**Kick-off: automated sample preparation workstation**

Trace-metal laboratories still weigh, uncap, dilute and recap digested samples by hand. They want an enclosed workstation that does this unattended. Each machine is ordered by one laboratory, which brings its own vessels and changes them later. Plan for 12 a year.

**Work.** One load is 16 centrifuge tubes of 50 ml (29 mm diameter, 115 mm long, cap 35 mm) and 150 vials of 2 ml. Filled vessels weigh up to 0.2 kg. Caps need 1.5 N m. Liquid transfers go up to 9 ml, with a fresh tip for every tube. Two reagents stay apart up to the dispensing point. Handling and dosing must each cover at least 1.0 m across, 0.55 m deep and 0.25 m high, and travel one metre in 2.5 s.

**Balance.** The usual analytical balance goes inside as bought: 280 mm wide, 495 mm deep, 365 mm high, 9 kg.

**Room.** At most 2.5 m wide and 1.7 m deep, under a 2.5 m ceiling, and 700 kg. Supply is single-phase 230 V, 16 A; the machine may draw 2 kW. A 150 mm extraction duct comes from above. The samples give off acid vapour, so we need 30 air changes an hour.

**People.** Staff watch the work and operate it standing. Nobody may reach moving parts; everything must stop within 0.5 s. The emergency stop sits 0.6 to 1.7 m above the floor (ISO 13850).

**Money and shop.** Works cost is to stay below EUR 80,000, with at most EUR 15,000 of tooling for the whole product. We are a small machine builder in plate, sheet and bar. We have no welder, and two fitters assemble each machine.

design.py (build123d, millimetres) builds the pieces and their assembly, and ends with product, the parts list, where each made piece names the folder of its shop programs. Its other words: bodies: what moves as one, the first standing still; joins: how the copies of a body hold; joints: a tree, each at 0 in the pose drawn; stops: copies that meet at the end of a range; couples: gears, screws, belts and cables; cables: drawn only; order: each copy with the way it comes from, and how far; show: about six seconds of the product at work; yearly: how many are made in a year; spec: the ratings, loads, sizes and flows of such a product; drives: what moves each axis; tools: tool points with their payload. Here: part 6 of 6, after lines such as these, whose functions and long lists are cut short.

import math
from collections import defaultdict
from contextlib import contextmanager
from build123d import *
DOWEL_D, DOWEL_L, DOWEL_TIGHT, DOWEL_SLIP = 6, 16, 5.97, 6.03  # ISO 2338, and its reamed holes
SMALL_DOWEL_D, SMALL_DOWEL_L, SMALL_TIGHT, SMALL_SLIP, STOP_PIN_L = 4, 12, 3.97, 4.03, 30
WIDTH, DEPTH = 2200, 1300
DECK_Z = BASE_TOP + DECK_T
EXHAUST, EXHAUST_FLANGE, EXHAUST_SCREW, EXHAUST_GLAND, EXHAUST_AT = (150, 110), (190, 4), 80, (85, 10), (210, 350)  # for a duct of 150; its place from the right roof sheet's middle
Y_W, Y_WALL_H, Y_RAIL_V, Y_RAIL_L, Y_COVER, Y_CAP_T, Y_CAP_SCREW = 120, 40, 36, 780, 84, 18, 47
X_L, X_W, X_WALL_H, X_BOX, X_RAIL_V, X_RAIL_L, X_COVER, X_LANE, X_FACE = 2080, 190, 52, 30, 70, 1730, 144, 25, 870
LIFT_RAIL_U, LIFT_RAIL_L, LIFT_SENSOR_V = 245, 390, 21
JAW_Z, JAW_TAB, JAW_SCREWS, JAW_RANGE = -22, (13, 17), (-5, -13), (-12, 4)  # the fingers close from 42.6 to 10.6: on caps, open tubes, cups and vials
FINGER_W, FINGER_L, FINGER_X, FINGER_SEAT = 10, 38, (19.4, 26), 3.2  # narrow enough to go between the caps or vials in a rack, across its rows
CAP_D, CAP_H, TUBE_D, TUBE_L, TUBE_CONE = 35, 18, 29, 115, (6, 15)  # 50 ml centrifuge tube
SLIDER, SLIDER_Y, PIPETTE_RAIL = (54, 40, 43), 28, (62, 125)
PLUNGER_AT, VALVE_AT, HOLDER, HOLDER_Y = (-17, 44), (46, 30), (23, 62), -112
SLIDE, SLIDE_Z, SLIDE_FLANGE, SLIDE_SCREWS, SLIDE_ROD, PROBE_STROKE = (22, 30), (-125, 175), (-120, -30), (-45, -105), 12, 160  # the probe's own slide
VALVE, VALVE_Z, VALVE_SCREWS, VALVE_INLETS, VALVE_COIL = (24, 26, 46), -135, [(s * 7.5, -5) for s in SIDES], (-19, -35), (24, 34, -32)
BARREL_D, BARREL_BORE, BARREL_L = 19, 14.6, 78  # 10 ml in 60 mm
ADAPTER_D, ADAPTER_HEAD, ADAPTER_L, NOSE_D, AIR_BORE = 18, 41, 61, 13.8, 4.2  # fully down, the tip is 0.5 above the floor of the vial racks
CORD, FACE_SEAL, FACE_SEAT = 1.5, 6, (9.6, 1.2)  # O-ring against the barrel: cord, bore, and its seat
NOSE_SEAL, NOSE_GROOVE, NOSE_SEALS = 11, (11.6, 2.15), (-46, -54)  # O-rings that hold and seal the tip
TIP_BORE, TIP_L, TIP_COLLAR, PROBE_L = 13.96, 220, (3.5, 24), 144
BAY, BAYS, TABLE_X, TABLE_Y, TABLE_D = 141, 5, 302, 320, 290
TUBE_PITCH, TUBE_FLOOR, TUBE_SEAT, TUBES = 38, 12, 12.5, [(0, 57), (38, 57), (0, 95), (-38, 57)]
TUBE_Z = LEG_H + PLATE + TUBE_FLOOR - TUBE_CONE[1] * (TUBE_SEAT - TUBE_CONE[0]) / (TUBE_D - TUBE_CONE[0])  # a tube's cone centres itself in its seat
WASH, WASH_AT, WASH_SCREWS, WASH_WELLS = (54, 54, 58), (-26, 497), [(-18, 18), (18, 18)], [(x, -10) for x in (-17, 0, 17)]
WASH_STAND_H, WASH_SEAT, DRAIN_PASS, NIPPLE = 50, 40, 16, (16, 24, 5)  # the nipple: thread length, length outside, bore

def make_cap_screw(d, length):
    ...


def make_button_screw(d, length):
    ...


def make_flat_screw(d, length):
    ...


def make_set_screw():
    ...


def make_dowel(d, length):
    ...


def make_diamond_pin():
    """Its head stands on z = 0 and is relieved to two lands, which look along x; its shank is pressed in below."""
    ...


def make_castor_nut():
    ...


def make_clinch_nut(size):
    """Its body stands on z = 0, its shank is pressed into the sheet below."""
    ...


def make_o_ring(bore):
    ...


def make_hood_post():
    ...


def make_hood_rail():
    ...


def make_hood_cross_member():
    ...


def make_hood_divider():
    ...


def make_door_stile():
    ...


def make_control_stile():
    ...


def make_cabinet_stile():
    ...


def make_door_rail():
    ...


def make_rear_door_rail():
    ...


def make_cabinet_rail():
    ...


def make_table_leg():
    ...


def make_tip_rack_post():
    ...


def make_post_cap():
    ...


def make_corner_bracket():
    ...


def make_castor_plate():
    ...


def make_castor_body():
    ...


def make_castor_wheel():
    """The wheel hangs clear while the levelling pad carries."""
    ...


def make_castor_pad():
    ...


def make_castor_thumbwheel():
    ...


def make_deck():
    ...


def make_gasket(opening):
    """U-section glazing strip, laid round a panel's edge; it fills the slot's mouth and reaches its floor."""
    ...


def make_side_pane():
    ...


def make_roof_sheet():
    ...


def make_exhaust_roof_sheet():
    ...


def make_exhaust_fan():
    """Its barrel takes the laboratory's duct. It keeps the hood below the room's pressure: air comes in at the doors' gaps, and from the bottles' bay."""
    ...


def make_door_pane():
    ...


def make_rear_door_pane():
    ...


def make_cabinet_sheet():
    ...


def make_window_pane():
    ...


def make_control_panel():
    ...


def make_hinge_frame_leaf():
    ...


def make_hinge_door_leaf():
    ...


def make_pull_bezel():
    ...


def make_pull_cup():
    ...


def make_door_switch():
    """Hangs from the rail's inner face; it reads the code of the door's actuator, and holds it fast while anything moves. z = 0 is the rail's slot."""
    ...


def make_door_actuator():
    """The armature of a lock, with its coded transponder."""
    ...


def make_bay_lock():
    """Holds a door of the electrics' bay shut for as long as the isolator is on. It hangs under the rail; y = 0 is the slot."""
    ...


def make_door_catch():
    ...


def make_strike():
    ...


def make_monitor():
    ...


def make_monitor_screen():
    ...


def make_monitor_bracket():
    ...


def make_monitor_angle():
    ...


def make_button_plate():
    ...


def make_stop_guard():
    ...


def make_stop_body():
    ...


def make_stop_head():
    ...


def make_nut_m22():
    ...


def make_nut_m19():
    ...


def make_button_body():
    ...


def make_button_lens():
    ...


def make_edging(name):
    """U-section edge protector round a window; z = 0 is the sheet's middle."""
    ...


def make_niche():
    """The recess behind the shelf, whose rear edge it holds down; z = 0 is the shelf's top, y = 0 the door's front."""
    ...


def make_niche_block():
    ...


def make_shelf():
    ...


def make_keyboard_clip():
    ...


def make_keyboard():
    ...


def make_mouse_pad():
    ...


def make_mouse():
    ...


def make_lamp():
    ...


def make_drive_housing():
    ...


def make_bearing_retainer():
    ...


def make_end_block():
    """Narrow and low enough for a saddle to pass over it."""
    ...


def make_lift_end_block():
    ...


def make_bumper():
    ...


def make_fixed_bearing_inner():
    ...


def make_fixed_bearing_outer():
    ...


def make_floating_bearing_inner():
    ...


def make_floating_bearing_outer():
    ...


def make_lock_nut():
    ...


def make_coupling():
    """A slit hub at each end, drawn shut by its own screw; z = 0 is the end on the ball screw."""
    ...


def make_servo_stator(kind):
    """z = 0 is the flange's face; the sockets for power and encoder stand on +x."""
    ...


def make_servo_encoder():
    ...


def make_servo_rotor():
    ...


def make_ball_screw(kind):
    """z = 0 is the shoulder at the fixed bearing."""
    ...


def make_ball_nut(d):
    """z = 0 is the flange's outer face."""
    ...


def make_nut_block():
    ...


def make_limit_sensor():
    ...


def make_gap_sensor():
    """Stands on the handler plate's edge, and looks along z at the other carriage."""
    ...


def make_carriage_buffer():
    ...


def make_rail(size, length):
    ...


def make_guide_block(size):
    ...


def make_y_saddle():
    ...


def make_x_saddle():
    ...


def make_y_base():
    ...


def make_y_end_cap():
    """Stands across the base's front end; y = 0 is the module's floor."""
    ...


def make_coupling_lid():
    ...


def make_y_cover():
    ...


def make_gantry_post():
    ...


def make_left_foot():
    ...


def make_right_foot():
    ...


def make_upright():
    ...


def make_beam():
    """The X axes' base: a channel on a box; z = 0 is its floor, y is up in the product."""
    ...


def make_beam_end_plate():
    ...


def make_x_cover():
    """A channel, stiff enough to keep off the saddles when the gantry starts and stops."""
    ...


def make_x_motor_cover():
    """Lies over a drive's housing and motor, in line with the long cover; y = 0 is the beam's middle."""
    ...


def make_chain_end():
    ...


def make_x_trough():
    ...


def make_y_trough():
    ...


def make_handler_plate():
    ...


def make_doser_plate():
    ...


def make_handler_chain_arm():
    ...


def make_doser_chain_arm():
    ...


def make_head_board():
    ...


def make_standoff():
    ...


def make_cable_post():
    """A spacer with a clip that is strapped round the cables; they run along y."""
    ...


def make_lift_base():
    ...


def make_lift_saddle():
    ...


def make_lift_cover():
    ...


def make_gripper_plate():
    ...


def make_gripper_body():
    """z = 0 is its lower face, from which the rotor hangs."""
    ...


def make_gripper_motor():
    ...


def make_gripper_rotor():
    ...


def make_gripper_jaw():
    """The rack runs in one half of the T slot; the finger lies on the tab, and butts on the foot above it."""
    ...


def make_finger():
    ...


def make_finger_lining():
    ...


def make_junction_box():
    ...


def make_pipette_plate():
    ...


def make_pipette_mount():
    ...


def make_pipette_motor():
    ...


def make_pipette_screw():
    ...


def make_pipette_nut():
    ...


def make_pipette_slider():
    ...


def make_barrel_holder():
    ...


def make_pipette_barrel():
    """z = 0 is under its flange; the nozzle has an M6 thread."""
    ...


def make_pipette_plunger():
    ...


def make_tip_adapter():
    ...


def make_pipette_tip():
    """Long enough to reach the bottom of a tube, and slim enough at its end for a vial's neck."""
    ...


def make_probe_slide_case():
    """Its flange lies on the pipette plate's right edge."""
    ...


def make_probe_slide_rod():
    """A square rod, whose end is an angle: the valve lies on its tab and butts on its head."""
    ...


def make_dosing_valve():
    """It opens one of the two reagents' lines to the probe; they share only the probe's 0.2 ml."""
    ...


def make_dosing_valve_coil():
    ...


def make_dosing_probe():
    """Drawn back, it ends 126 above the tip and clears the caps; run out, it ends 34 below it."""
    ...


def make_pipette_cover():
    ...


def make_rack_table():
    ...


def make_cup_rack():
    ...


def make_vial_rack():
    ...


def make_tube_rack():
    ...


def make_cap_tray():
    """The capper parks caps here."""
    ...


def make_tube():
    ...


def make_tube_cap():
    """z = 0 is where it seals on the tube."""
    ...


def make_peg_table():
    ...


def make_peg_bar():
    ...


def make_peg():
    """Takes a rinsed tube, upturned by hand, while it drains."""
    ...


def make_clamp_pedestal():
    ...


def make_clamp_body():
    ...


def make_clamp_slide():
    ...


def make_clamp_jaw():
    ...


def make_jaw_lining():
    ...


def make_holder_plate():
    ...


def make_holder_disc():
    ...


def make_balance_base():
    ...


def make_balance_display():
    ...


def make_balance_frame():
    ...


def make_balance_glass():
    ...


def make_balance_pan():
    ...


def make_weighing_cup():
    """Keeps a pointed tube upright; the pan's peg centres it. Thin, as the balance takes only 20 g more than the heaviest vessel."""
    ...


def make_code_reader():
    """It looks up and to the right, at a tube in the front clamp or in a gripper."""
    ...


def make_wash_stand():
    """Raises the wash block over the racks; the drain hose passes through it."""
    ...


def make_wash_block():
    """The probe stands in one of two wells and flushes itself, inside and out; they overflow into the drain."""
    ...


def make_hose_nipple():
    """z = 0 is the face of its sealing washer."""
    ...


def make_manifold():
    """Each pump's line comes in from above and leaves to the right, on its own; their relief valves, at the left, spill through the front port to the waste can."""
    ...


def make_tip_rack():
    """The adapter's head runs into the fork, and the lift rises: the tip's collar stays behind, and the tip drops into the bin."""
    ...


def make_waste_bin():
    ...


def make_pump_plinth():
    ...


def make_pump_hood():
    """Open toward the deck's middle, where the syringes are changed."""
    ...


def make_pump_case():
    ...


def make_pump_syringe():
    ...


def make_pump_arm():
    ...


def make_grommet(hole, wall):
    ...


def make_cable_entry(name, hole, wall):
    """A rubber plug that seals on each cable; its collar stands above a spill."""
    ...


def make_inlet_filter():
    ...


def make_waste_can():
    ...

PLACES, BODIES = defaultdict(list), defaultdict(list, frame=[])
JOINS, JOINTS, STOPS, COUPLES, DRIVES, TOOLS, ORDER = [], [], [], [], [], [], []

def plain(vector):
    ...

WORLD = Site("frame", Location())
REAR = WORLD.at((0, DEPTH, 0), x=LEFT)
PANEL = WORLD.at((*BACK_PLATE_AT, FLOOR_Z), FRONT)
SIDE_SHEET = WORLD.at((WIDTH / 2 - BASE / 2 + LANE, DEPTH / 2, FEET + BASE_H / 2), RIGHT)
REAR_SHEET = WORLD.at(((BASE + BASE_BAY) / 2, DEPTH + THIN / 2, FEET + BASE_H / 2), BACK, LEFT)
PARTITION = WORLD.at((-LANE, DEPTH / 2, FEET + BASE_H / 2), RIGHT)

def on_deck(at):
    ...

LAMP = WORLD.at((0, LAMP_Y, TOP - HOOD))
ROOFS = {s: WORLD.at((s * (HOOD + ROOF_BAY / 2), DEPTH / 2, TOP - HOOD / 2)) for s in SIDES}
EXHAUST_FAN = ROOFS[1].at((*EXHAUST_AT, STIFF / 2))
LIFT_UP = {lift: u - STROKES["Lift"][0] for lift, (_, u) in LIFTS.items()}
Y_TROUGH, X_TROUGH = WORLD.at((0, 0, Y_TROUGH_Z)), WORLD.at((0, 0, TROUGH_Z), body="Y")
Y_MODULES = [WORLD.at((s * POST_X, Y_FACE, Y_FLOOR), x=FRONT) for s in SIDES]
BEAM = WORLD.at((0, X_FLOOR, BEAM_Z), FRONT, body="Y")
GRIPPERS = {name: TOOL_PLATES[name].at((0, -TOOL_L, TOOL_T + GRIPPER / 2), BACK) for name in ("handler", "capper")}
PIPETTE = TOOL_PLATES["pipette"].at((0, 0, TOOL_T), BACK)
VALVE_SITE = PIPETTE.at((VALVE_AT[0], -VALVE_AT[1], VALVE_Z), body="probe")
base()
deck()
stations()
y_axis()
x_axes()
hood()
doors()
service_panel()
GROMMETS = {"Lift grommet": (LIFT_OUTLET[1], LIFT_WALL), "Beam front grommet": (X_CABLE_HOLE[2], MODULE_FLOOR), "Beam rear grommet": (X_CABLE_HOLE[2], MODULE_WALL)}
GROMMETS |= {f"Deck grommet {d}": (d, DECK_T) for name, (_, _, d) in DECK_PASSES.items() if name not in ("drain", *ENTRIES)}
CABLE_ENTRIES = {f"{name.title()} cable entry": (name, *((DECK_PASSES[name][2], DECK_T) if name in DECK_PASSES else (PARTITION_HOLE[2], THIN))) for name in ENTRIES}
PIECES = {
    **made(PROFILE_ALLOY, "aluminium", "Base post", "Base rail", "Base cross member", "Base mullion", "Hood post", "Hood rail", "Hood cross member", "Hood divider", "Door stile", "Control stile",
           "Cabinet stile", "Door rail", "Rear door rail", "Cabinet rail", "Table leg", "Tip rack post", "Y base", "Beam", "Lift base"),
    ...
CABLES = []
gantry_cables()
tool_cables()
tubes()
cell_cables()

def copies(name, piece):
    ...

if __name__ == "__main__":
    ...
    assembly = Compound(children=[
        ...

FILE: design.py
        *copies("Waste can", make_waste_can()),  # Waste can
        *copies("Inlet filter", make_inlet_filter()),  # Inlet filter
        *copies("Corner bracket", make_corner_bracket()),  # Corner bracket
        *copies("Castor plate", make_castor_plate()),  # Castor plate
        *copies("Castor body", make_castor_body()),  # Castor body
        *copies("Castor wheel", make_castor_wheel()),  # Castor wheel
        *copies("Castor pad", make_castor_pad()),  # Castor pad
        *copies("Castor thumbwheel", make_castor_thumbwheel()),  # Castor thumbwheel
        *copies("Castor nut", make_castor_nut()),  # Castor nut
        *copies("Deck", make_deck()),  # Deck
        *copies("Gantry cable entry", make_cable_entry(*CABLE_ENTRIES["Gantry cable entry"])),  # Gantry cable entry
        *copies("Door cable entry", make_cable_entry(*CABLE_ENTRIES["Door cable entry"])),  # Door cable entry
        *copies("Deck grommet 40", make_grommet(*GROMMETS["Deck grommet 40"])),  # Deck grommet 40
        *copies("Deck grommet 30", make_grommet(*GROMMETS["Deck grommet 30"])),  # Deck grommet 30
        *copies("Gantry post", make_gantry_post()),  # Gantry post
        *copies("Dowel", make_dowel(DOWEL_D, DOWEL_L)),  # Dowel
        *copies("Diamond pin", make_diamond_pin()),  # Diamond pin
        *copies("Small dowel", make_dowel(SMALL_DOWEL_D, SMALL_DOWEL_L)),  # Small dowel
        *copies("Stop pin", make_dowel(DOWEL_D, STOP_PIN_L)),  # Stop pin
        *copies("Tip rack post", make_tip_rack_post()),  # Tip rack post
        *copies("Tip rack", make_tip_rack()),  # Tip rack
        *copies("Table leg", make_table_leg()),  # Table leg
        *copies("Rack table", make_rack_table()),  # Rack table
        *copies("Cup rack", make_cup_rack()),  # Cup rack
        *copies("Vial rack", make_vial_rack()),  # Vial rack
        *copies("Tube rack", make_tube_rack()),  # Tube rack
        *copies("Cap tray", make_cap_tray()),  # Cap tray
        *copies("Tube", make_tube()),  # Tube
        *copies("Tube cap", make_tube_cap()),  # Tube cap
        *copies("Peg table", make_peg_table()),  # Peg table
        *copies("Peg bar", make_peg_bar()),  # Peg bar
        *copies("Peg", make_peg()),  # Peg
        *copies("Clamp pedestal", make_clamp_pedestal()),  # Clamp pedestal
        *copies("Clamp body", make_clamp_body()),  # Clamp body
        *copies("Clamp slide A", make_clamp_slide()),  # Clamp slide A
        *copies("Clamp slide B", make_clamp_slide()),  # Clamp slide B
        *copies("Clamp jaw", make_clamp_jaw()),  # Clamp jaw
        *copies("Jaw lining", make_jaw_lining()),  # Jaw lining
        *copies("Holder plate", make_holder_plate()),  # Holder plate
        *copies("Holder disc", make_holder_disc()),  # Holder disc
        *copies("Balance base", make_balance_base()),  # Balance base
        *copies("Balance display", make_balance_display()),  # Balance display
        *copies("Balance frame", make_balance_frame()),  # Balance frame
        *copies("Balance glass", make_balance_glass()),  # Balance glass
        *copies("Balance pan", make_balance_pan()),  # Balance pan
        *copies("Waste bin", make_waste_bin()),  # Waste bin
        *copies("Weighing cup", make_weighing_cup()),  # Weighing cup
        *copies("Code reader", make_code_reader()),  # Code reader
        *copies("Wash stand", make_wash_stand()),  # Wash stand
        *copies("Wash block", make_wash_block()),  # Wash block
        *copies("Hose nipple", make_hose_nipple()),  # Hose nipple
        *copies("Manifold", make_manifold()),  # Manifold
        *copies("Pump plinth", make_pump_plinth()),  # Pump plinth
        *copies("Pump case", make_pump_case()),  # Pump case
        *copies("Pump syringe", make_pump_syringe()),  # Pump syringe
        *copies("Pump arm", make_pump_arm()),  # Pump arm
        *copies("Pump hood", make_pump_hood()),  # Pump hood
        *copies("Y base", make_y_base()),  # Y base
        *copies("Y rail", make_rail(15, Y_RAIL_L)),  # Y rail
        *copies("Guide block 15", make_guide_block(15)),  # Guide block 15
        *copies("Limit sensor", make_limit_sensor()),  # Limit sensor
        *copies("Drive housing", make_drive_housing()),  # Drive housing
        *copies("Fixed bearing outer", make_fixed_bearing_outer()),  # Fixed bearing outer
        *copies("Fixed bearing inner", make_fixed_bearing_inner()),  # Fixed bearing inner
        *copies("Bearing retainer", make_bearing_retainer()),  # Bearing retainer
        *copies("Bumper", make_bumper()),  # Bumper
        *copies("Y ball screw", make_ball_screw("Y")),  # Y ball screw
        *copies("Y ball nut", make_ball_nut(16)),  # Y ball nut
        *copies("Nut block", make_nut_block()),  # Nut block
        *copies("Lock nut", make_lock_nut()),  # Lock nut
        *copies("Coupling", make_coupling()),  # Coupling
        *copies("Y servo", make_servo_stator("Y")),  # Y servo
        *copies("Y encoder", make_servo_encoder()),  # Y encoder
        *copies("Y rotor", make_servo_rotor()),  # Y rotor
        *copies("End block", make_end_block()),  # End block
        *copies("Floating bearing outer", make_floating_bearing_outer()),  # Floating bearing outer
        *copies("Floating bearing inner", make_floating_bearing_inner()),  # Floating bearing inner
        *copies("Coupling lid", make_coupling_lid()),  # Coupling lid
        *copies("Y saddle", make_y_saddle()),  # Y saddle
        *copies("Y end cap", make_y_end_cap()),  # Y end cap
        *copies("Y cover", make_y_cover()),  # Y cover
        *copies("Y trough", make_y_trough()),  # Y trough
        *copies("Y trough edging", make_edging("Y trough")),  # Y trough edging
        *copies("Chain end", make_chain_end()),  # Chain end
        *copies("Left foot", make_left_foot()),  # Left foot
        *copies("Upright", make_upright()),  # Upright
        *copies("Right foot", make_right_foot()),  # Right foot
        *copies("Beam", make_beam()),  # Beam
        *copies("Beam front grommet", make_grommet(*GROMMETS["Beam front grommet"])),  # Beam front grommet
        *copies("Beam rear grommet", make_grommet(*GROMMETS["Beam rear grommet"])),  # Beam rear grommet
        *copies("X rail", make_rail(15, X_RAIL_L)),  # X rail
        *copies("X ball screw", make_ball_screw("X")),  # X ball screw
        *copies("X ball nut", make_ball_nut(16)),  # X ball nut
        *copies("X servo", make_servo_stator("X")),  # X servo
        *copies("X encoder", make_servo_encoder()),  # X encoder
        *copies("X rotor", make_servo_rotor()),  # X rotor
        *copies("X motor cover", make_x_motor_cover()),  # X motor cover
        *copies("X saddle", make_x_saddle()),  # X saddle
        *copies("Carriage buffer", make_carriage_buffer()),  # Carriage buffer
        *copies("Beam end plate", make_beam_end_plate()),  # Beam end plate
        *copies("X cover", make_x_cover()),  # X cover
        *copies("X trough", make_x_trough()),  # X trough
        *copies("X trough edging", make_edging("X trough")),  # X trough edging
        *copies("Handler plate", make_handler_plate()),  # Handler plate
        *copies("Gap sensor", make_gap_sensor()),  # Gap sensor
        *copies("Cable post", make_cable_post()),  # Cable post
        *copies("Handler chain arm", make_handler_chain_arm()),  # Handler chain arm
        *copies("Standoff", make_standoff()),  # Standoff
        *copies("Head board", make_head_board()),  # Head board
        *copies("Lift base", make_lift_base()),  # Lift base
        *copies("Lift grommet", make_grommet(*GROMMETS["Lift grommet"])),  # Lift grommet
        *copies("Lift rail", make_rail(12, LIFT_RAIL_L)),  # Lift rail
        *copies("Guide block 12", make_guide_block(12)),  # Guide block 12
        *copies("Lift ball screw", make_ball_screw("Lift")),  # Lift ball screw
        *copies("Lift ball nut", make_ball_nut(12)),  # Lift ball nut
        *copies("Lift saddle", make_lift_saddle()),  # Lift saddle
        *copies("Lift servo", make_servo_stator("Lift")),  # Lift servo
        *copies("Lift encoder", make_servo_encoder()),  # Lift encoder
        *copies("Lift rotor", make_servo_rotor()),  # Lift rotor
        *copies("Lift end block", make_lift_end_block()),  # Lift end block
        *copies("Lift cover", make_lift_cover()),  # Lift cover
        *copies("Gripper plate", make_gripper_plate()),  # Gripper plate
        *copies("Gripper body", make_gripper_body()),  # Gripper body

        *copies("Gripper motor", make_gripper_motor()),  # Gripper motor
        *copies("Gripper rotor", make_gripper_rotor()),  # Gripper rotor
        *copies("Gripper jaw A", make_gripper_jaw()),  # Gripper jaw A
        *copies("Gripper jaw B", make_gripper_jaw()),  # Gripper jaw B
        *copies("Junction box", make_junction_box()),  # Junction box
        *copies("Finger", make_finger()),  # Finger
        *copies("Finger lining", make_finger_lining()),  # Finger lining
        *copies("Doser plate", make_doser_plate()),  # Doser plate
        *copies("Doser chain arm", make_doser_chain_arm()),  # Doser chain arm
        *copies("Pipette plate", make_pipette_plate()),  # Pipette plate
        *copies("Pipette rail", make_rail(12, PIPETTE_RAIL[1])),  # Pipette rail
        *copies("Barrel holder", make_barrel_holder()),  # Barrel holder
        *copies("Probe slide case", make_probe_slide_case()),  # Probe slide case
        *copies("Probe slide rod", make_probe_slide_rod()),  # Probe slide rod
        *copies("Dosing valve", make_dosing_valve()),  # Dosing valve
        *copies("Dosing valve coil", make_dosing_valve_coil()),  # Dosing valve coil
        *copies("Dosing probe", make_dosing_probe()),  # Dosing probe
        *copies("Pipette barrel", make_pipette_barrel()),  # Pipette barrel
        *copies("Pipette plunger", make_pipette_plunger()),  # Pipette plunger
        *copies("Tip adapter", make_tip_adapter()),  # Tip adapter
        *copies("Face seal", make_o_ring(FACE_SEAL)),  # Face seal
        *copies("Nose seal", make_o_ring(NOSE_SEAL)),  # Nose seal
        *copies("Pipette tip", make_pipette_tip()),  # Pipette tip
        *copies("Pipette slider", make_pipette_slider()),  # Pipette slider
        *copies("Pipette nut", make_pipette_nut()),  # Pipette nut
        *copies("Pipette mount", make_pipette_mount()),  # Pipette mount
        *copies("Pipette motor", make_pipette_motor()),  # Pipette motor
        *copies("Pipette screw", make_pipette_screw()),  # Pipette screw
        *copies("Pipette cover", make_pipette_cover()),  # Pipette cover
        *copies("Hood rail", make_hood_rail()),  # Hood rail
        *copies("Hood cross member", make_hood_cross_member()),  # Hood cross member
        *copies("Roof sheet", make_roof_sheet()),  # Roof sheet
        *copies("Exhaust roof sheet", make_exhaust_roof_sheet()),  # Exhaust roof sheet
        *copies("Exhaust fan", make_exhaust_fan()),  # Exhaust fan
        *copies("Roof gasket", make_gasket("Roof")),  # Roof gasket
        *copies("Hood divider", make_hood_divider()),  # Hood divider
        *copies("Hood post", make_hood_post()),  # Hood post
        *copies("Side pane", make_side_pane()),  # Side pane
        *copies("Hood gasket", make_gasket("Hood")),  # Hood gasket
        *copies("Post cap", make_post_cap()),  # Post cap
        *copies("Lamp", make_lamp()),  # Lamp
        *copies("Door switch", make_door_switch()),  # Door switch
        *copies("Door actuator", make_door_actuator()),  # Door actuator
        *copies("Door stile", make_door_stile()),  # Door stile
        *copies("Door rail", make_door_rail()),  # Door rail
        *copies("Door pane", make_door_pane()),  # Door pane
        *copies("Door gasket", make_gasket("Door")),  # Door gasket
        *copies("Pull bezel", make_pull_bezel()),  # Pull bezel
        *copies("Pull cup", make_pull_cup()),  # Pull cup
        *copies("Strike", make_strike()),  # Strike
        *copies("Hinge frame leaf", make_hinge_frame_leaf()),  # Hinge frame leaf
        *copies("Hinge door leaf", make_hinge_door_leaf()),  # Hinge door leaf
        *copies("Control stile", make_control_stile()),  # Control stile
        *copies("Window pane", make_window_pane()),  # Window pane
        *copies("Window gasket", make_gasket("Window")),  # Window gasket
        *copies("Control panel", make_control_panel()),  # Control panel
        *copies("Control gasket", make_gasket("Control")),  # Control gasket
        *copies("Monitor bracket", make_monitor_bracket()),  # Monitor bracket
        *copies("Monitor", make_monitor()),  # Monitor
        *copies("Monitor screen", make_monitor_screen()),  # Monitor screen
        *copies("Monitor angle", make_monitor_angle()),  # Monitor angle
        *copies("Clinch nut M3", make_clinch_nut(3)),  # Clinch nut M3
        *copies("Button plate", make_button_plate()),  # Button plate
        *copies("Stop guard", make_stop_guard()),  # Stop guard
        *copies("Stop body", make_stop_body()),  # Stop body
        *copies("Stop head", make_stop_head()),  # Stop head
        *copies("Nut M22", make_nut_m22()),  # Nut M22
        *copies("Green button", make_button_body()),  # Green button
        *copies("Green lens", make_button_lens()),  # Green lens
        *copies("Red button", make_button_body()),  # Red button
        *copies("Red lens", make_button_lens()),  # Red lens
        *copies("Amber button", make_button_body()),  # Amber button
        *copies("Amber lens", make_button_lens()),  # Amber lens
        *copies("Nut M19", make_nut_m19()),  # Nut M19
        *copies("Shelf", make_shelf()),  # Shelf
        *copies("Niche", make_niche()),  # Niche
        *copies("Niche edging", make_edging("Niche")),  # Niche edging
        *copies("Niche block", make_niche_block()),  # Niche block
        *copies("Keyboard clip", make_keyboard_clip()),  # Keyboard clip
        *copies("Keyboard", make_keyboard()),  # Keyboard
        *copies("Mouse pad", make_mouse_pad()),  # Mouse pad
        *copies("Mouse", make_mouse()),  # Mouse
        *copies("Rear door rail", make_rear_door_rail()),  # Rear door rail
        *copies("Rear door pane", make_rear_door_pane()),  # Rear door pane
        *copies("Rear door gasket", make_gasket("Rear door")),  # Rear door gasket
        *copies("Door catch", make_door_catch()),  # Door catch
        *copies("Bay lock", make_bay_lock()),  # Bay lock
        *copies("Cabinet stile", make_cabinet_stile()),  # Cabinet stile
        *copies("Cabinet rail", make_cabinet_rail()),  # Cabinet rail
        *copies("Cabinet sheet", make_cabinet_sheet()),  # Cabinet sheet
        *copies("Cabinet gasket", make_gasket("Cabinet")),  # Cabinet gasket
        *copies("Button screw M3x6", make_button_screw(3, 6)),  # Button screw M3x6
        *copies("Button screw M3x8", make_button_screw(3, 8)),  # Button screw M3x8
        *copies("Button screw M3x10", make_button_screw(3, 10)),  # Button screw M3x10
        *copies("Button screw M3x12", make_button_screw(3, 12)),  # Button screw M3x12
        *copies("Button screw M4x6", make_button_screw(4, 6)),  # Button screw M4x6
        *copies("Button screw M4x8", make_button_screw(4, 8)),  # Button screw M4x8
        *copies("Button screw M4x10", make_button_screw(4, 10)),  # Button screw M4x10
        *copies("Button screw M4x16", make_button_screw(4, 16)),  # Button screw M4x16
        *copies("Button screw M5x8", make_button_screw(5, 8)),  # Button screw M5x8
        *copies("Button screw M5x10", make_button_screw(5, 10)),  # Button screw M5x10
        *copies("Button screw M5x12", make_button_screw(5, 12)),  # Button screw M5x12
        *copies("Button screw M8x12", make_button_screw(8, 12)),  # Button screw M8x12
        *copies("Button screw M8x16", make_button_screw(8, 16)),  # Button screw M8x16
        *copies("Button screw M8x20", make_button_screw(8, 20)),  # Button screw M8x20
        *copies("Cap screw M3x8", make_cap_screw(3, 8)),  # Cap screw M3x8
        *copies("Cap screw M3x10", make_cap_screw(3, 10)),  # Cap screw M3x10
        *copies("Cap screw M3x20", make_cap_screw(3, 20)),  # Cap screw M3x20
        *copies("Cap screw M3x30", make_cap_screw(3, 30)),  # Cap screw M3x30
        *copies("Cap screw M4x10", make_cap_screw(4, 10)),  # Cap screw M4x10
        *copies("Cap screw M4x12", make_cap_screw(4, 12)),  # Cap screw M4x12
        *copies("Cap screw M4x16", make_cap_screw(4, 16)),  # Cap screw M4x16
        *copies("Cap screw M4x20", make_cap_screw(4, 20)),  # Cap screw M4x20
        *copies("Cap screw M4x30", make_cap_screw(4, 30)),  # Cap screw M4x30
        *copies("Cap screw M4x35", make_cap_screw(4, 35)),  # Cap screw M4x35
        *copies("Cap screw M5x12", make_cap_screw(5, 12)),  # Cap screw M5x12
        *copies("Cap screw M5x16", make_cap_screw(5, 16)),  # Cap screw M5x16
        *copies("Cap screw M5x20", make_cap_screw(5, 20)),  # Cap screw M5x20
        *copies("Cap screw M5x40", make_cap_screw(5, 40)),  # Cap screw M5x40
        *copies("Cap screw M6x16", make_cap_screw(6, 16)),  # Cap screw M6x16
        *copies("Cap screw M6x25", make_cap_screw(6, 25)),  # Cap screw M6x25
        *copies("Cap screw M6x70", make_cap_screw(6, 70)),  # Cap screw M6x70
        *copies("Cap screw M6x100", make_cap_screw(6, 100)),  # Cap screw M6x100
        *copies("Cap screw M8x16", make_cap_screw(8, 16)),  # Cap screw M8x16
        *copies("Cap screw M8x30", make_cap_screw(8, 30)),  # Cap screw M8x30
        *copies("Flat screw M5x10", make_flat_screw(5, 10)),  # Flat screw M5x10
        *copies("Flat screw M5x16", make_flat_screw(5, 16)),  # Flat screw M5x16
        *copies("Flat screw M6x20", make_flat_screw(6, 20)),  # Flat screw M6x20
        *copies("Flat screw M6x65", make_flat_screw(6, 65)),  # Flat screw M6x65
        *copies("Flat screw M8x20", make_flat_screw(8, 20)),  # Flat screw M8x20
        *copies("Flat screw M8x25", make_flat_screw(8, 25)),  # Flat screw M8x25
        *copies("Set screw M4x8", make_set_screw()),  # Set screw M4x8
    ])

OPEN_TUBE = Vector(TABLE_X, TABLE_Y, DECK_Z + TUBE_Z) + Vector(TUBES[-1])
TO_MOUTH = plain(OPEN_TUBE + Vector(0, 0, TUBE_L - 10) - Vector(VALVE_SITE.point((0, 0, -VALVE[2] - PROBE_L - PROBE_STROKE))))
TO_BOTTOM = plain(OPEN_TUBE + Vector(0, 0, 3) - Vector(PIPETTE.point((PLUNGER_AT[0], -PLUNGER_AT[1], HOLDER_Y - BARREL_L - ADAPTER_HEAD - TIP_L))))
TO_NEXT = plain(Vector(TABLE_X, TABLE_Y, DECK_Z + TUBE_Z + TUBE_L + 2 - CAP_H) + Vector(TUBES[0]) - Vector(GRIPPERS["handler"].point((0, 0, JAW_Z - FINGER_L))))
DRAIN, AIR_WAY = on_deck(WASH_AT).at((*WASH_WELLS[0], WASH_STAND_H)), PIPETTE.at((PLUNGER_AT[0], -PLUNGER_AT[1], HOLDER_Y - BARREL_L))

product = {
    "name": "Automated sample preparation workstation",
    "yearly": 12,
    "pieces": PIECES,
    "bodies": dict(BODIES),
    "joins": JOINS,
    "joints": JOINTS,
    "stops": STOPS,
    "couples": COUPLES,
    "drives": DRIVES,
    "tools": TOOLS,
    # Supply rails
    #   230 V 16 A: inlet C20, isolator, earth-leakage breaker, filter; 2.5 mm2. Earth goes to the terminal row, and on to the plate, the deck, the two sheets that carry mains parts,
    #     the bay's two doors and, through the chains, the beam and both head plates.
    #   230 V 12 A for the drives: from the filter through two contactors in series, looped from drive to drive; 2.5 mm2.
    #   24 V 30 A: power supply to the fused terminal row: controller, IO, PC, monitor, safety relay, seven locks, balance, reader, lamp and three fans, 8 A in all.
    #   24 V 13 A for what moves: from the terminal row through the contactors' third poles and back: stepper driver, brakes, heads, clamps and pumps.
    # Loads
    #   Left Y, handler X, doser X, the three lifts and right Y: servo drives 1 to 7 (2.8 A, 8.5 A peak), each by one 7 mm cable with power and earth (0.75 mm2), encoder and brake;
    #     the lifts' brakes (24 V 0.3 A) hang on their drives' brake outputs. Y's cables rise at the rear; the others pass the Y chain, the lifts' also an X chain.
    #   EtherCAT runs from the motion controller to the drives, and through the IO module to the stepper driver.
    #   Grippers (24 V 2 A, RS-485), probe slide (24 V 0.5 A, RS-485), lift sensors and dosing valve: the head board of their carriage, fed by a 7 mm trunk from the terminal row;
    #     a 9 mm cable of 16 cores takes the trunks' signals and the RS-485 pair on to the IO module.
    #     Both carriages have the same board; on the handler's, the second lift's socket takes the gap sensor, which stops both X axes 60 before their buffers meet.
    #   Pipette stepper, its encoder, and the plunger's home and limit sensors: stepper driver, 3 A, by a 6 mm cable through both chains.
    #   Y and X sensors (home and two limits to a screw) and the three lit buttons (start, stop, reset): IO module, by 4 and 3 mm leads.
    #   Clamps, pumps, balance and reader: 24 V and RS-485 from the terminal row, by 4 mm leads through the deck. Lamp, exhaust fan and the bay's fans: terminal row.
    #   Stop button and five door switches: both channels of the safety relay. Its instant contacts call a braked stop by the IO module (0.1 s); its delayed contacts (0.3 s) then drop
    #     the contactors, take the drives' torque off and so set the brakes. The hood's doors are locked until then. Without mains, the drives' dynamic brakes stop Y and X.
    #     The relay and, through it, the hood's five locks hang on the lock buffer, which holds them for 2 s after a power cut; the controller starts only with its ready signal.
    #   The bay's two locks hang on the 24 V that the isolator switches, so its doors open only when it is dead.
    #   Monitor, keyboard and mouse: the PC, by leads that hang in a bow beside the control door's hinges.
    # Liquid: each of two bottles has its own syringe pump, relief valve and tube through both chains to the dosing valve at the probe; relief valves and wash block drain to the waste can.
    "cables": CABLES,
    "order": ORDER,
    "show": [{"move": {"capper Z": LIFT_UP["capper"], "capper wrist": 360, "handler Z": LIFT_UP["handler"]}, "seconds": 0.5},
             {"move": {"Y": TO_MOUTH[1], "doser X": TO_MOUTH[0], "handler X": 400, "probe": PROBE_STROKE, "pipette Z": -100}, "seconds": 0.9},
             {"move": {"pipette Z": TO_MOUTH[2], "pump 2": 9}, "seconds": 0.3},
             {"move": {"pump 1": 12, "handler X": 600}, "seconds": 0.4},
             {"move": {"probe": 80}, "seconds": 0.4},
             {"move": {"probe": 0, "Y": TO_BOTTOM[1], "doser X": TO_BOTTOM[0], "handler X": 720}, "seconds": 0.4},
             {"move": {"pipette Z": TO_BOTTOM[2]}, "seconds": 0.55},
             {"move": {"plunger": 10}, "seconds": 0.5},
             {"move": {"pipette Z": -150, "handler wrist": 45, "handler jaw": 3}, "seconds": 0.6},
             {"move": {"pipette Z": 0, "Y": TO_NEXT[1], "doser X": 720, "handler X": TO_NEXT[0]}, "seconds": 0.8},
             {"move": {"handler Z": TO_NEXT[2]}, "seconds": 0.9},
             {"move": {"handler jaw": 0, "clamp 1 jaw": -5, "clamp 2 jaw": -5}, "seconds": 0.2}],
    "spec": {"size": [WIDTH, None, round(EXHAUST_FAN.point((0, 0, EXHAUST[1]))[2])], "grams": 520000, "volts": 230, "watts": 2000,
             "flows": [{"of": "water", "bar": 0, "in": DRAIN.point((0, 0, WASH[2] - 10)), "out": DRAIN.point((0, 0, 1 - NIPPLE[1])), "bore": 4},
                       {"of": "air", "bar": 0.1, "in": AIR_WAY.point((0, 0, 6.5)), "out": AIR_WAY.point((0, 0, 2 - ADAPTER_HEAD - TIP_L)), "bore": 1.5}]},
}
